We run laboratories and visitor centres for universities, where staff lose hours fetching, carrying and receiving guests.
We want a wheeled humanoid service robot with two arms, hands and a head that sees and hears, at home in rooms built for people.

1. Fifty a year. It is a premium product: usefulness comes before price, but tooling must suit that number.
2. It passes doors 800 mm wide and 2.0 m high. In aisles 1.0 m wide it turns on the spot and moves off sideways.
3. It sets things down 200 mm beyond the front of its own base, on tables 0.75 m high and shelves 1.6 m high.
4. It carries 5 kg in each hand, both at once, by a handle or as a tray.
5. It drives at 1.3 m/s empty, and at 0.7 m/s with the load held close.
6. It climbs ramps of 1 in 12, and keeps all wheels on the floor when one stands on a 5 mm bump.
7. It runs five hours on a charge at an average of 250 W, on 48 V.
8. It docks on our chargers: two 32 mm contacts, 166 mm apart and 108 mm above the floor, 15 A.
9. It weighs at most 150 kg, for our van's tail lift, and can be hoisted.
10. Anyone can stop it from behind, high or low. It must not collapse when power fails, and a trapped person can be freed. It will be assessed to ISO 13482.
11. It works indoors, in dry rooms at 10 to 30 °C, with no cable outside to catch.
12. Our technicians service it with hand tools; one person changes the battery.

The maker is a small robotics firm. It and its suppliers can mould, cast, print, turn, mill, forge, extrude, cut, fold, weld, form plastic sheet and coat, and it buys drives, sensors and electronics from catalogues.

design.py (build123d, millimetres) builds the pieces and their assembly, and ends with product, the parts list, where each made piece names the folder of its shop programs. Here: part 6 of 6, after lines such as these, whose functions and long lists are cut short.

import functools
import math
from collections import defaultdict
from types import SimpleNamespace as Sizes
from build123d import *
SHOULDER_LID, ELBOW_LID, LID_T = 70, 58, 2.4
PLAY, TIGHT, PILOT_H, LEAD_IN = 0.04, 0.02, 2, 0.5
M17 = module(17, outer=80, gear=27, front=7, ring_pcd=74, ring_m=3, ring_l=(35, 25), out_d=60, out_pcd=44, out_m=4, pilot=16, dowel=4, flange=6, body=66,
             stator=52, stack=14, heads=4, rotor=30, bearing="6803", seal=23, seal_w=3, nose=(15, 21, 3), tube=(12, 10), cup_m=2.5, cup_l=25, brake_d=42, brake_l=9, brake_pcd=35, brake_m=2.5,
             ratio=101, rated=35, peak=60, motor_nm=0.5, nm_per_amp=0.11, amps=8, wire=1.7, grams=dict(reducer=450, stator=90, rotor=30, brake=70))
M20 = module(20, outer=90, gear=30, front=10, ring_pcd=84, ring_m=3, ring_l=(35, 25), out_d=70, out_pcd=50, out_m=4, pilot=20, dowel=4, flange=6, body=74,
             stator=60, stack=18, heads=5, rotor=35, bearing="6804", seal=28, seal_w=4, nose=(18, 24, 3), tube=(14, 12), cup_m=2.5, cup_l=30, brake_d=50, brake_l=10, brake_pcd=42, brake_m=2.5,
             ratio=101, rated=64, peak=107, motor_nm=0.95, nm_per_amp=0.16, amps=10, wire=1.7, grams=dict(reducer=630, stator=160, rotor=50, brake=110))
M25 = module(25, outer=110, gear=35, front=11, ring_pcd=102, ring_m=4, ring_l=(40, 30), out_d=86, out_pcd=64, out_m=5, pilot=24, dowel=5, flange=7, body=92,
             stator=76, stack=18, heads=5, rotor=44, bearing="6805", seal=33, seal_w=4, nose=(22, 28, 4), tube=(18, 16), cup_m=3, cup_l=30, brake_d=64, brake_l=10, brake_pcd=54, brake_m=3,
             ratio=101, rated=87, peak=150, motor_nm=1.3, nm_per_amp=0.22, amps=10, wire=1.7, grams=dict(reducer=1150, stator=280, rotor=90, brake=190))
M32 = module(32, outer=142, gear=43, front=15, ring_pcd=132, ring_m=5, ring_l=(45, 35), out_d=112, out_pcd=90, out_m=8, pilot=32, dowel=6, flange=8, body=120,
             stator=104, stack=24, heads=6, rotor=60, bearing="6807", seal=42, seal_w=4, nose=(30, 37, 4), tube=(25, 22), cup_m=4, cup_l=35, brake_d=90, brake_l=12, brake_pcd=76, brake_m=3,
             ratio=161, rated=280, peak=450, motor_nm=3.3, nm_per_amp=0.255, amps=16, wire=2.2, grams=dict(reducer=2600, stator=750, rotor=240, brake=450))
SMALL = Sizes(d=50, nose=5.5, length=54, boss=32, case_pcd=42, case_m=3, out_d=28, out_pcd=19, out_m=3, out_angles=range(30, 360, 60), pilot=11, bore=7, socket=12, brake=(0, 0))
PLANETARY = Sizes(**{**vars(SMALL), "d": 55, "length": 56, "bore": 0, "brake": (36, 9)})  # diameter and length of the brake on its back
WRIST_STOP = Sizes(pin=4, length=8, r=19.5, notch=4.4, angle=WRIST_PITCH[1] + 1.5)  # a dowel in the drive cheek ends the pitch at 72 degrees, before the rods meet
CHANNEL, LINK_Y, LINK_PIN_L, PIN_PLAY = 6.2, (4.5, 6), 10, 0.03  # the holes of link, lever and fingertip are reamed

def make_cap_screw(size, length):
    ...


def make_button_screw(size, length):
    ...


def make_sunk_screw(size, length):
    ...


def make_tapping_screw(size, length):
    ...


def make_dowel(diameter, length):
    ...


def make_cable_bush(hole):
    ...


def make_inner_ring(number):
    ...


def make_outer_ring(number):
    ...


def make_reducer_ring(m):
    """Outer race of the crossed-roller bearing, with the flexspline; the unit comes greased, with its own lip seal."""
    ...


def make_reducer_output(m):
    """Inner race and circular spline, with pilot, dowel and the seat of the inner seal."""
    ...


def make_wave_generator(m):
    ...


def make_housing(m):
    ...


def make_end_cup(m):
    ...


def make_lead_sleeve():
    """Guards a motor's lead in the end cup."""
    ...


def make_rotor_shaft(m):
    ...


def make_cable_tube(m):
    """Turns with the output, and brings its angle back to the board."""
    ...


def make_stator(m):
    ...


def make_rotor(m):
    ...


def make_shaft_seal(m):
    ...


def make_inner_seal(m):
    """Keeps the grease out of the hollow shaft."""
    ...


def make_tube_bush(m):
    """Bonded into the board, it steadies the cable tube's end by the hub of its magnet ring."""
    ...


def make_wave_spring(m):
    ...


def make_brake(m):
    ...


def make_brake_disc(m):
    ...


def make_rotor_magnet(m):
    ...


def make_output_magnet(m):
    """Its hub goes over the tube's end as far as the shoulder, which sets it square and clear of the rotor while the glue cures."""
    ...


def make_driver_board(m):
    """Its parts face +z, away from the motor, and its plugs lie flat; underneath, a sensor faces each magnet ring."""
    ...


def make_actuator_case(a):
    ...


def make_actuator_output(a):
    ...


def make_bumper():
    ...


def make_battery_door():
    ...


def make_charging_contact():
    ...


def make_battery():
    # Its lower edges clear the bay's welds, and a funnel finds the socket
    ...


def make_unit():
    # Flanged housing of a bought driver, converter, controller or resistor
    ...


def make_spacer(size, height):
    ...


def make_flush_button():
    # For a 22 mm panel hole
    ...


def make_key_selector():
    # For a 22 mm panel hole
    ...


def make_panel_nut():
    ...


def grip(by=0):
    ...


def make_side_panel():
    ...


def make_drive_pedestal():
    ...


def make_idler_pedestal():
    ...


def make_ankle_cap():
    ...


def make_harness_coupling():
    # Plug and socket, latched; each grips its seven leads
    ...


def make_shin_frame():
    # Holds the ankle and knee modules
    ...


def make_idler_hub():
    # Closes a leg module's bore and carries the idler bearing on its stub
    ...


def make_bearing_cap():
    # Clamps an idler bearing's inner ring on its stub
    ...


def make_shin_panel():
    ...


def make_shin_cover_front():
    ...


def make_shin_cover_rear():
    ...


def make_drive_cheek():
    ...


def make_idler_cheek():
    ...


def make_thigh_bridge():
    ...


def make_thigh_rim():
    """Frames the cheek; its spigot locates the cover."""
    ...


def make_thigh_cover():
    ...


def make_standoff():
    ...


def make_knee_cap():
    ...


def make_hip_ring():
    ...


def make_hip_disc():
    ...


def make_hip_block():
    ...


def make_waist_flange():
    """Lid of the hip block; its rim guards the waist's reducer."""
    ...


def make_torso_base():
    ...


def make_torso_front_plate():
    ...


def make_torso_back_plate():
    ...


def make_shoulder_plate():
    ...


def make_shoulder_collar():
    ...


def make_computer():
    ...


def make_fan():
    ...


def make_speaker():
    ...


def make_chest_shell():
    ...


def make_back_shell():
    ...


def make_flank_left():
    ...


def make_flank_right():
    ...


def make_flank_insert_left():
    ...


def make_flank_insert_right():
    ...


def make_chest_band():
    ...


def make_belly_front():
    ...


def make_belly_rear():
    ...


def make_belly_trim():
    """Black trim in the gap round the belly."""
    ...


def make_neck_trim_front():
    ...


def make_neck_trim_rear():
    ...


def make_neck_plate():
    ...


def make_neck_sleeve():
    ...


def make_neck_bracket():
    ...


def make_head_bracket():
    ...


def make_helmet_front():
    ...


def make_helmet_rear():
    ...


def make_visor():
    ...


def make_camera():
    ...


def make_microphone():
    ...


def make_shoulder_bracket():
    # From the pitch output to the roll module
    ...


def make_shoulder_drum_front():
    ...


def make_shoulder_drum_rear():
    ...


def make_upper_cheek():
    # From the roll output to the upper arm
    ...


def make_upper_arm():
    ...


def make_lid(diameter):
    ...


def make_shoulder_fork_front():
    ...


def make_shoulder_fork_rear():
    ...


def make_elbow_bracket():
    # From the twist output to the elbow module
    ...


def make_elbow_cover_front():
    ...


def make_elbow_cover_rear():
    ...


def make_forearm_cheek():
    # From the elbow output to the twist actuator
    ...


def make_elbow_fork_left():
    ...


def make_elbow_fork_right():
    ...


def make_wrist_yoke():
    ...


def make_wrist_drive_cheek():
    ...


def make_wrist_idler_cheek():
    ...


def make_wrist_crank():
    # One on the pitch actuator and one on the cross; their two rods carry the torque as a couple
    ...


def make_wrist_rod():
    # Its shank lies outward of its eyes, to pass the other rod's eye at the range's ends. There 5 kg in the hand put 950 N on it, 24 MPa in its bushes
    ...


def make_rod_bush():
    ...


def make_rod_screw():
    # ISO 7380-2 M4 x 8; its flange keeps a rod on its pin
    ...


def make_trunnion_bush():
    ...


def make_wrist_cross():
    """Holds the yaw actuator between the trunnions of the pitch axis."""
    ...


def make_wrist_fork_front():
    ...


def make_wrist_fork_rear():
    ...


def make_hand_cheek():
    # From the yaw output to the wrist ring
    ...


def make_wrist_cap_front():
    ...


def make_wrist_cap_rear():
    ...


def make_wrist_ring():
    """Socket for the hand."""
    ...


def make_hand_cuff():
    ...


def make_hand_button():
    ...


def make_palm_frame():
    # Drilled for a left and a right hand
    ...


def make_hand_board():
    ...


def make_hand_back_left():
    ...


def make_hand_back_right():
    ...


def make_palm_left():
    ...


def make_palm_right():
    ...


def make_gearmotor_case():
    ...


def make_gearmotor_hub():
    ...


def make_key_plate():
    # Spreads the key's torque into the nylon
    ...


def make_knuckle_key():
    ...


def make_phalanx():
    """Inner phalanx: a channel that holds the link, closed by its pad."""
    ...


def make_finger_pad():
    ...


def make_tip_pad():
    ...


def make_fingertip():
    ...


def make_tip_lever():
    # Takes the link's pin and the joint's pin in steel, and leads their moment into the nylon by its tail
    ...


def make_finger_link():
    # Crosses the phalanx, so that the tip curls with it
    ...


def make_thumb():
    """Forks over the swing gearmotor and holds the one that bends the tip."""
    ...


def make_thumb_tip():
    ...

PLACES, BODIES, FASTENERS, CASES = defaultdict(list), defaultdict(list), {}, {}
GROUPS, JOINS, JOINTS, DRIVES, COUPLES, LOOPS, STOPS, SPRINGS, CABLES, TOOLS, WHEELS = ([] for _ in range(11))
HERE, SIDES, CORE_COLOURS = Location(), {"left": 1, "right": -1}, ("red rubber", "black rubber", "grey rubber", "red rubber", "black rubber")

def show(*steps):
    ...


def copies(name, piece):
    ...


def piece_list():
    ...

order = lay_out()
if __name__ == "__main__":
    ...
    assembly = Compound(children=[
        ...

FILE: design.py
        *copies("Panel nut", make_panel_nut()),  # Panel nut
        *copies("Power button", make_flush_button()),  # Power button
        *copies("Side panel", make_side_panel()),  # Side panel
        *copies("Shin frame", make_shin_frame()),  # Shin frame
        *copies("Housing 32", make_housing(M32)),  # Housing 32
        *copies("Shaft seal 32", make_shaft_seal(M32)),  # Shaft seal 32
        *copies("Outer ring 6807", make_outer_ring("6807")),  # Outer ring 6807
        *copies("Inner ring 6807", make_inner_ring("6807")),  # Inner ring 6807
        *copies("Stator 32", make_stator(M32)),  # Stator 32
        *copies("Rotor shaft 32", make_rotor_shaft(M32)),  # Rotor shaft 32
        *copies("Rotor 32", make_rotor(M32)),  # Rotor 32
        *copies("End cup 32", make_end_cup(M32)),  # End cup 32
        *copies("Lead sleeve", make_lead_sleeve()),  # Lead sleeve
        *copies("Wave spring 32", make_wave_spring(M32)),  # Wave spring 32
        *copies("Brake disc 32", make_brake_disc(M32)),  # Brake disc 32
        *copies("Brake 32", make_brake(M32)),  # Brake 32
        *copies("Wave generator 32", make_wave_generator(M32)),  # Wave generator 32
        *copies("Reducer ring 32", make_reducer_ring(M32)),  # Reducer ring 32
        *copies("Reducer output 32", make_reducer_output(M32)),  # Reducer output 32
        *copies("Inner seal 32", make_inner_seal(M32)),  # Inner seal 32
        *copies("Rotor magnet 32", make_rotor_magnet(M32)),  # Rotor magnet 32
        *copies("Cable tube 32", make_cable_tube(M32)),  # Cable tube 32
        *copies("Output magnet 32", make_output_magnet(M32)),  # Output magnet 32
        *copies("Driver board 32", make_driver_board(M32)),  # Driver board 32
        *copies("Tube bush 32", make_tube_bush(M32)),  # Tube bush 32
        *copies("Cable bush 22", make_cable_bush(22)),  # Cable bush 22
        *copies("Cable bush 29", make_cable_bush(29)),  # Cable bush 29
        *copies("Harness coupling", make_harness_coupling()),  # Harness coupling
        *copies("Bearing cap", make_bearing_cap()),  # Bearing cap
        *copies("Idler hub", make_idler_hub()),  # Idler hub
        *copies("Shin cover rear", make_shin_cover_rear()),  # Shin cover rear
        *copies("Shin cover front", make_shin_cover_front()),  # Shin cover front
        *copies("Shin panel", make_shin_panel()),  # Shin panel
        *copies("Drive pedestal", make_drive_pedestal()),  # Drive pedestal
        *copies("Idler pedestal", make_idler_pedestal()),  # Idler pedestal
        *copies("Outer ring 6907", make_outer_ring("6907")),  # Outer ring 6907
        *copies("Inner ring 6907", make_inner_ring("6907")),  # Inner ring 6907
        *copies("Ankle cap", make_ankle_cap()),  # Ankle cap
        *copies("Hip block", make_hip_block()),  # Hip block
        *copies("Drive cheek", make_drive_cheek()),  # Drive cheek
        *copies("Thigh rim", make_thigh_rim()),  # Thigh rim
        *copies("Thigh bridge", make_thigh_bridge()),  # Thigh bridge
        *copies("Idler cheek", make_idler_cheek()),  # Idler cheek
        *copies("Standoff", make_standoff()),  # Standoff
        *copies("Thigh cover", make_thigh_cover()),  # Thigh cover
        *copies("Knee cap", make_knee_cap()),  # Knee cap
        *copies("Hip ring", make_hip_ring()),  # Hip ring
        *copies("Hip disc", make_hip_disc()),  # Hip disc
        *copies("Battery", make_battery()),  # Battery
        *copies("Bumper", make_bumper()),  # Bumper
        *copies("Charging contact", make_charging_contact()),  # Charging contact
        *copies("Battery door", make_battery_door()),  # Battery door
        *copies("Torso base", make_torso_base()),  # Torso base
        *copies("Torso front plate", make_torso_front_plate()),  # Torso front plate
        *copies("Torso back plate", make_torso_back_plate()),  # Torso back plate
        *copies("Housing 25", make_housing(M25)),  # Housing 25
        *copies("Shaft seal 25", make_shaft_seal(M25)),  # Shaft seal 25
        *copies("Outer ring 6805", make_outer_ring("6805")),  # Outer ring 6805
        *copies("Inner ring 6805", make_inner_ring("6805")),  # Inner ring 6805
        *copies("Stator 25", make_stator(M25)),  # Stator 25
        *copies("Rotor shaft 25", make_rotor_shaft(M25)),  # Rotor shaft 25
        *copies("Rotor 25", make_rotor(M25)),  # Rotor 25
        *copies("End cup 25", make_end_cup(M25)),  # End cup 25
        *copies("Wave spring 25", make_wave_spring(M25)),  # Wave spring 25
        *copies("Brake disc 25", make_brake_disc(M25)),  # Brake disc 25
        *copies("Brake 25", make_brake(M25)),  # Brake 25
        *copies("Wave generator 25", make_wave_generator(M25)),  # Wave generator 25
        *copies("Reducer ring 25", make_reducer_ring(M25)),  # Reducer ring 25
        *copies("Reducer output 25", make_reducer_output(M25)),  # Reducer output 25
        *copies("Inner seal 25", make_inner_seal(M25)),  # Inner seal 25
        *copies("Rotor magnet 25", make_rotor_magnet(M25)),  # Rotor magnet 25
        *copies("Cable tube 25", make_cable_tube(M25)),  # Cable tube 25
        *copies("Output magnet 25", make_output_magnet(M25)),  # Output magnet 25
        *copies("Driver board 25", make_driver_board(M25)),  # Driver board 25
        *copies("Tube bush 25", make_tube_bush(M25)),  # Tube bush 25
        *copies("Waist flange", make_waist_flange()),  # Waist flange
        *copies("Cable bush 21", make_cable_bush(21)),  # Cable bush 21
        *copies("Belly front", make_belly_front()),  # Belly front
        *copies("Belly trim", make_belly_trim()),  # Belly trim
        *copies("Belly rear", make_belly_rear()),  # Belly rear
        *copies("Shoulder plate", make_shoulder_plate()),  # Shoulder plate
        *copies("Shoulder collar", make_shoulder_collar()),  # Shoulder collar
        *copies("Housing 20", make_housing(M20)),  # Housing 20
        *copies("Shaft seal 20", make_shaft_seal(M20)),  # Shaft seal 20
        *copies("Outer ring 6804", make_outer_ring("6804")),  # Outer ring 6804
        *copies("Inner ring 6804", make_inner_ring("6804")),  # Inner ring 6804
        *copies("Stator 20", make_stator(M20)),  # Stator 20
        *copies("Rotor shaft 20", make_rotor_shaft(M20)),  # Rotor shaft 20
        *copies("Rotor 20", make_rotor(M20)),  # Rotor 20
        *copies("End cup 20", make_end_cup(M20)),  # End cup 20
        *copies("Wave spring 20", make_wave_spring(M20)),  # Wave spring 20
        *copies("Brake disc 20", make_brake_disc(M20)),  # Brake disc 20
        *copies("Brake 20", make_brake(M20)),  # Brake 20
        *copies("Wave generator 20", make_wave_generator(M20)),  # Wave generator 20
        *copies("Reducer ring 20", make_reducer_ring(M20)),  # Reducer ring 20
        *copies("Reducer output 20", make_reducer_output(M20)),  # Reducer output 20
        *copies("Inner seal 20", make_inner_seal(M20)),  # Inner seal 20
        *copies("Rotor magnet 20", make_rotor_magnet(M20)),  # Rotor magnet 20
        *copies("Cable tube 20", make_cable_tube(M20)),  # Cable tube 20
        *copies("Output magnet 20", make_output_magnet(M20)),  # Output magnet 20
        *copies("Driver board 20", make_driver_board(M20)),  # Driver board 20
        *copies("Tube bush 20", make_tube_bush(M20)),  # Tube bush 20
        *copies("Neck plate", make_neck_plate()),  # Neck plate
        *copies("Actuator case", make_actuator_case(SMALL)),  # Actuator case
        *copies("Actuator output", make_actuator_output(SMALL)),  # Actuator output
        *copies("Computer", make_computer()),  # Computer
        *copies("Fan", make_fan()),  # Fan
        *copies("Chest hub", make_unit()),  # Chest hub
        *copies("Speaker", make_speaker()),  # Speaker
        *copies("Neck bracket", make_neck_bracket()),  # Neck bracket
        *copies("Cable bush 8", make_cable_bush(8)),  # Cable bush 8

        *copies("Neck sleeve", make_neck_sleeve()),  # Neck sleeve
        *copies("Chest shell", make_chest_shell()),  # Chest shell
        *copies("Chest band", make_chest_band()),  # Chest band
        *copies("Back shell", make_back_shell()),  # Back shell
        *copies("Release selector", make_key_selector()),  # Release selector
        *copies("Release button", make_flush_button()),  # Release button
        *copies("Neck trim front", make_neck_trim_front()),  # Neck trim front
        *copies("Neck trim rear", make_neck_trim_rear()),  # Neck trim rear
        *copies("Flank left", make_flank_left()),  # Flank left
        *copies("Flank insert left", make_flank_insert_left()),  # Flank insert left
        *copies("Flank right", make_flank_right()),  # Flank right
        *copies("Flank insert right", make_flank_insert_right()),  # Flank insert right
        *copies("Head bracket", make_head_bracket()),  # Head bracket
        *copies("Helmet rear", make_helmet_rear()),  # Helmet rear
        *copies("Helmet front", make_helmet_front()),  # Helmet front
        *copies("Camera", make_camera()),  # Camera
        *copies("Visor", make_visor()),  # Visor
        *copies("Microphone", make_microphone()),  # Microphone
        *copies("Shoulder bracket", make_shoulder_bracket()),  # Shoulder bracket
        *copies("Cable bush 17", make_cable_bush(17)),  # Cable bush 17
        *copies("Shoulder drum front", make_shoulder_drum_front()),  # Shoulder drum front
        *copies("Shoulder drum rear", make_shoulder_drum_rear()),  # Shoulder drum rear
        *copies("Upper arm", make_upper_arm()),  # Upper arm
        *copies("Cable bush 10", make_cable_bush(10)),  # Cable bush 10
        *copies("Upper cheek", make_upper_cheek()),  # Upper cheek
        *copies("Housing 17", make_housing(M17)),  # Housing 17
        *copies("Shaft seal 17", make_shaft_seal(M17)),  # Shaft seal 17
        *copies("Outer ring 6803", make_outer_ring("6803")),  # Outer ring 6803
        *copies("Inner ring 6803", make_inner_ring("6803")),  # Inner ring 6803
        *copies("Stator 17", make_stator(M17)),  # Stator 17
        *copies("Rotor shaft 17", make_rotor_shaft(M17)),  # Rotor shaft 17
        *copies("Rotor 17", make_rotor(M17)),  # Rotor 17
        *copies("End cup 17", make_end_cup(M17)),  # End cup 17
        *copies("Wave spring 17", make_wave_spring(M17)),  # Wave spring 17
        *copies("Brake disc 17", make_brake_disc(M17)),  # Brake disc 17
        *copies("Brake 17", make_brake(M17)),  # Brake 17
        *copies("Wave generator 17", make_wave_generator(M17)),  # Wave generator 17
        *copies("Reducer ring 17", make_reducer_ring(M17)),  # Reducer ring 17
        *copies("Reducer output 17", make_reducer_output(M17)),  # Reducer output 17
        *copies("Inner seal 17", make_inner_seal(M17)),  # Inner seal 17
        *copies("Rotor magnet 17", make_rotor_magnet(M17)),  # Rotor magnet 17
        *copies("Cable tube 17", make_cable_tube(M17)),  # Cable tube 17
        *copies("Output magnet 17", make_output_magnet(M17)),  # Output magnet 17
        *copies("Driver board 17", make_driver_board(M17)),  # Driver board 17
        *copies("Tube bush 17", make_tube_bush(M17)),  # Tube bush 17
        *copies("Elbow bracket", make_elbow_bracket()),  # Elbow bracket
        *copies("Elbow cover rear", make_elbow_cover_rear()),  # Elbow cover rear
        *copies("Elbow cover front", make_elbow_cover_front()),  # Elbow cover front
        *copies("Forearm cheek", make_forearm_cheek()),  # Forearm cheek
        *copies("Elbow fork left", make_elbow_fork_left()),  # Elbow fork left
        *copies("Elbow lid", make_lid(ELBOW_LID)),  # Elbow lid
        *copies("Elbow fork right", make_elbow_fork_right()),  # Elbow fork right
        *copies("Wrist yoke", make_wrist_yoke()),  # Wrist yoke
        *copies("Wrist drive cheek", make_wrist_drive_cheek()),  # Wrist drive cheek
        *copies("Trunnion bush", make_trunnion_bush()),  # Trunnion bush
        *copies("Wrist actuator case", make_actuator_case(PLANETARY)),  # Wrist actuator case
        *copies("Wrist actuator output", make_actuator_output(PLANETARY)),  # Wrist actuator output
        *copies("Wrist cross", make_wrist_cross()),  # Wrist cross
        *copies("Cable bush 12", make_cable_bush(12)),  # Cable bush 12
        *copies("Wrist crank", make_wrist_crank()),  # Wrist crank
        *copies("Wrist rod", make_wrist_rod()),  # Wrist rod
        *copies("Rod bush", make_rod_bush()),  # Rod bush
        *copies("Stop pin", make_dowel(WRIST_STOP.pin + TIGHT / 2, WRIST_STOP.length)),  # Stop pin
        *copies("Rod screw", make_rod_screw()),  # Rod screw
        *copies("Wrist idler cheek", make_wrist_idler_cheek()),  # Wrist idler cheek
        *copies("Wrist fork front", make_wrist_fork_front()),  # Wrist fork front
        *copies("Wrist fork rear", make_wrist_fork_rear()),  # Wrist fork rear
        *copies("Wrist ring", make_wrist_ring()),  # Wrist ring
        *copies("Hand cheek", make_hand_cheek()),  # Hand cheek
        *copies("Wrist cap front", make_wrist_cap_front()),  # Wrist cap front
        *copies("Wrist cap rear", make_wrist_cap_rear()),  # Wrist cap rear
        *copies("Shoulder fork rear", make_shoulder_fork_rear()),  # Shoulder fork rear
        *copies("Shoulder lid", make_lid(SHOULDER_LID)),  # Shoulder lid
        *copies("Shoulder fork front", make_shoulder_fork_front()),  # Shoulder fork front
        *copies("Palm frame", make_palm_frame()),  # Palm frame
        *copies("Fingertip", make_fingertip()),  # Fingertip
        *copies("Tip pad", make_tip_pad()),  # Tip pad
        *copies("Tip lever", make_tip_lever()),  # Tip lever
        *copies("Link pin", make_dowel(2, LINK_PIN_L)),  # Link pin
        *copies("Gearmotor case", make_gearmotor_case()),  # Gearmotor case
        *copies("Gearmotor hub", make_gearmotor_hub()),  # Gearmotor hub
        *copies("Finger link", make_finger_link()),  # Finger link
        *copies("Phalanx", make_phalanx()),  # Phalanx
        *copies("Key plate", make_key_plate()),  # Key plate
        *copies("Knuckle key", make_knuckle_key()),  # Knuckle key
        *copies("Finger pin", make_dowel(3, 18)),  # Finger pin
        *copies("Finger pad", make_finger_pad()),  # Finger pad
        *copies("Thumb", make_thumb()),  # Thumb
        *copies("Thumb tip", make_thumb_tip()),  # Thumb tip
        *copies("Hand spacer", make_spacer(2, 3)),  # Hand spacer
        *copies("Hand board", make_hand_board()),  # Hand board
        *copies("Hand cuff", make_hand_cuff()),  # Hand cuff
        *copies("Hand button", make_hand_button()),  # Hand button
        *copies("Hand back left", make_hand_back_left()),  # Hand back left
        *copies("Palm left", make_palm_left()),  # Palm left
        *copies("Hand back right", make_hand_back_right()),  # Hand back right
        *copies("Palm right", make_palm_right()),  # Palm right
        *copies("Button screw M3x10", make_button_screw(3, 10)),  # Button screw M3x10
        *copies("Button screw M3x12", make_button_screw(3, 12)),  # Button screw M3x12
        *copies("Button screw M3x14", make_button_screw(3, 14)),  # Button screw M3x14
        *copies("Button screw M3x6", make_button_screw(3, 6)),  # Button screw M3x6
        *copies("Button screw M3x8", make_button_screw(3, 8)),  # Button screw M3x8
        *copies("Button screw M4x12", make_button_screw(4, 12)),  # Button screw M4x12
        *copies("Button screw M4x8", make_button_screw(4, 8)),  # Button screw M4x8
        *copies("Cap screw M10x25", make_cap_screw(10, 25)),  # Cap screw M10x25
        *copies("Cap screw M2.5x10", make_cap_screw(2.5, 10)),  # Cap screw M2.5x10
        *copies("Cap screw M2.5x25", make_cap_screw(2.5, 25)),  # Cap screw M2.5x25
        *copies("Cap screw M2.5x30", make_cap_screw(2.5, 30)),  # Cap screw M2.5x30
        *copies("Cap screw M2.5x8", make_cap_screw(2.5, 8)),  # Cap screw M2.5x8
        *copies("Cap screw M2x8", make_cap_screw(2, 8)),  # Cap screw M2x8
        *copies("Cap screw M3x10", make_cap_screw(3, 10)),  # Cap screw M3x10
        *copies("Cap screw M3x12", make_cap_screw(3, 12)),  # Cap screw M3x12
        *copies("Cap screw M3x14", make_cap_screw(3, 14)),  # Cap screw M3x14
        *copies("Cap screw M3x16", make_cap_screw(3, 16)),  # Cap screw M3x16
        *copies("Cap screw M3x25", make_cap_screw(3, 25)),  # Cap screw M3x25
        *copies("Cap screw M3x30", make_cap_screw(3, 30)),  # Cap screw M3x30
        *copies("Cap screw M3x35", make_cap_screw(3, 35)),  # Cap screw M3x35
        *copies("Cap screw M4x10", make_cap_screw(4, 10)),  # Cap screw M4x10
        *copies("Cap screw M4x12", make_cap_screw(4, 12)),  # Cap screw M4x12
        *copies("Cap screw M4x14", make_cap_screw(4, 14)),  # Cap screw M4x14
        *copies("Cap screw M4x16", make_cap_screw(4, 16)),  # Cap screw M4x16
        *copies("Cap screw M4x20", make_cap_screw(4, 20)),  # Cap screw M4x20
        *copies("Cap screw M4x30", make_cap_screw(4, 30)),  # Cap screw M4x30
        *copies("Cap screw M4x35", make_cap_screw(4, 35)),  # Cap screw M4x35
        *copies("Cap screw M4x40", make_cap_screw(4, 40)),  # Cap screw M4x40
        *copies("Cap screw M4x8", make_cap_screw(4, 8)),  # Cap screw M4x8
        *copies("Cap screw M5x14", make_cap_screw(5, 14)),  # Cap screw M5x14
        *copies("Cap screw M5x20", make_cap_screw(5, 20)),  # Cap screw M5x20
        *copies("Cap screw M5x35", make_cap_screw(5, 35)),  # Cap screw M5x35
        *copies("Cap screw M5x45", make_cap_screw(5, 45)),  # Cap screw M5x45
        *copies("Cap screw M6x12", make_cap_screw(6, 12)),  # Cap screw M6x12
        *copies("Cap screw M6x16", make_cap_screw(6, 16)),  # Cap screw M6x16
        *copies("Cap screw M6x20", make_cap_screw(6, 20)),  # Cap screw M6x20
        *copies("Cap screw M8x20", make_cap_screw(8, 20)),  # Cap screw M8x20
        *copies("Cap screw M8x25", make_cap_screw(8, 25)),  # Cap screw M8x25
        *copies("Cap screw M8x30", make_cap_screw(8, 30)),  # Cap screw M8x30
        *copies("Sunk screw M3x10", make_sunk_screw(3, 10)),  # Sunk screw M3x10
        *copies("Sunk screw M3x8", make_sunk_screw(3, 8)),  # Sunk screw M3x8
        *copies("Sunk screw M5x30", make_sunk_screw(5, 30)),  # Sunk screw M5x30
        *copies("Tapping screw 2.2x16", make_tapping_screw(2.2, 16)),  # Tapping screw 2.2x16
        *copies("Tapping screw 2.9x13", make_tapping_screw(2.9, 13)),  # Tapping screw 2.9x13
        *copies("Tapping screw 2.9x16", make_tapping_screw(2.9, 16)),  # Tapping screw 2.9x16
        *copies("Tapping screw 2.9x19", make_tapping_screw(2.9, 19)),  # Tapping screw 2.9x19
        *copies("Tapping screw 2.9x22", make_tapping_screw(2.9, 22)),  # Tapping screw 2.9x22
        *copies("Tapping screw 4.2x19", make_tapping_screw(4.2, 19)),  # Tapping screw 4.2x19
    ])
    both = lambda **moves: {f"{side} {joint.replace('_', ' ')}": angle for side in SIDES for joint, angle in moves.items()}
    grip = lambda curl, swing: both(index=curl, middle=curl, ring=curl, little=curl, thumb=swing, thumb_tip=curl / 3)
    steer = lambda angle: {name.replace("wheel", "steering"): angle for name, _ in WHEELS}
    product = {
        "name": "Wheeled humanoid service robot",
        "yearly": 50,
        "pieces": piece_list(),
        "bodies": dict(BODIES),
        "joins": JOINS,
        "joints": JOINTS,
        "stops": STOPS,
        "loops": LOOPS,
        "couples": COUPLES,
        "springs": SPRINGS,
        "drives": DRIVES,
        "tools": TOOLS,
        "rolls": {"along": [0, -1, 0], "wheels": WHEELS},
        # 48 V, 60 A, on two 10 mm2 leads: battery with its fuse, socket, two contactors in series, power board. When the first contactor closes, the board precharges
        #   across the second through a switch that opens by itself after about half a second; the second closes 0.2 s after the first. The power button switches the
        #   battery on; the charging contacts go to its inlet. The base controller shares the 60 A out, and slows the moves that would ask more than a rail's fuse.
        # Stop, yellow, 48 V 3 A from ahead of the contactors: the buttons on base and back (two contacts each) and the attendant's radio stop go to the safety controller. It signals
        #   the base controller, which halts all axes, the wheels at 1.5 m/s2; after 1.2 s it drops both contactors, whose mirror contacts it reads, and all brakes close, the wrists' too.
        #   If power fails on the way, the wheels' brakes give 4 x 3.5 Nm, or 0.15 g (0.2 g at their upper tolerance). 200 N pushes it against these brakes.
        # Travel: the safety controller reads all joints and the payload over CAN, and works out the pull that would tip the robot. It lets the base drive only while this is
        #   0.25 g plus the slope or more: the stop's 0.2 g, 0.013 g for the springs, and a margin. Crouched as drawn it is 0.42 g; with 2 x 5 kg at the chest 0.34 g, and 0.4 g
        #   with the shin 50 degrees back, as a ramp of 8 degrees asks. With load the speed is 0.8 m/s at most. Upright with the load held out it is 0.18 g, and leaning
        #   15 degrees forward 0.12 g: there the base only creeps, at 0.1 m/s on level floor. At shelves the controller leans the leg 15 degrees back. No pose may bring the centre of mass within 60 mm of the wheels' outline; a dead stop from
        #   creeping lifts it 0.5 mm of the 2.3 that tipping then takes.
        # Release, 48 V 1.5 A, in the yellow cable: the key selector on the back names one of the 20 braked joints of leg, waist, neck and arms, which the chest hub sends on CAN.
        #   Held down, the guarded button then feeds the joints' logic, but not their bridges. Only the named joint opens its brake, after shorting its windings, and closes it
        #   again above 10 degrees a second or at the end of its range.
        # 48 V wheels, 20 A a side: power board to each wheel driver (15 A a hub motor, with its encoder and brake), which also feeds its two steering actuators. 5 A to the braking resistor.
        # 48 V leg, 30 A, on two 4 mm2 leads: ankle, knee and hip boards (16 A in each motor at peak). Each board drives its motor and brake and reads both magnet rings.
        # 48 V upper body, 30 A, on two more 4 mm2 leads to the chest hub, whose fuses give 7.5 A to the waist board (10 A in its motor), 3 A to the two neck actuators, and 12 A on 1.5 mm2 to each arm:
        #   pitch and roll boards (10 A in each motor), twist and elbow boards (8 A), and 5 A for the three wrist actuators and the hand board.
        # CAN, grey: base controller to both wheel drivers, and on through the leg to the chest hub; from there it runs with the 48 V. The release's core lies beside it.
        # 24 V, 10 A, ahead of the contactors (8 A fuse): converter to base controller, and from its fused outputs to lidars, sonars and lamps; with Ethernet in the blue cable
        #   to chest hub and computer, which feeds fans, speaker and microphones, and the camera by a USB 3 lead. The fans draw 7 l/s through the back's duct and blow it through the
        #   computer's fins; it leaves above the duct and low in the flanks, 13 K warmer with the torso's 110 W.
        # 24 V, 1 A in each hand: hand board to the six gearmotors, which have their own encoders and drivers.
        "cables": CABLES,
        "order": order,
        "show": show(
            (1.2, {"roll": 350, "neck yaw": 45, "waist": 15}),
            (1.5, {"ankle": -18, "knee": 45, "hip": -5, "waist": 0, "neck yaw": 0, "neck pitch": 15, **both(shoulder_pitch=55, shoulder_roll=14, elbow=10, wrist_pitch=-20)}),
            (0.8, {**grip(36, 65), **both(shoulder_roll=2, arm_twist=12, forearm_twist=-20, wrist_yaw=-12)}),
            (1.4, {"ankle": 15, "knee": -30, "hip": 15, "neck pitch": 0, **both(shoulder_pitch=45, elbow=45, wrist_pitch=10)}),
            (1.3, {"waist": -60, "neck yaw": -40, **steer(-60), **both(shoulder_pitch=80, elbow=0, forearm_twist=20)}),
            (0.8, {**grip(0, 0), **steer(0), **both(shoulder_roll=20, arm_twist=0, wrist_yaw=10)}),
        ),
        "spec": {"grams": 125000, "volts": 48, "watts": 250, "run_hours": 5},
    }
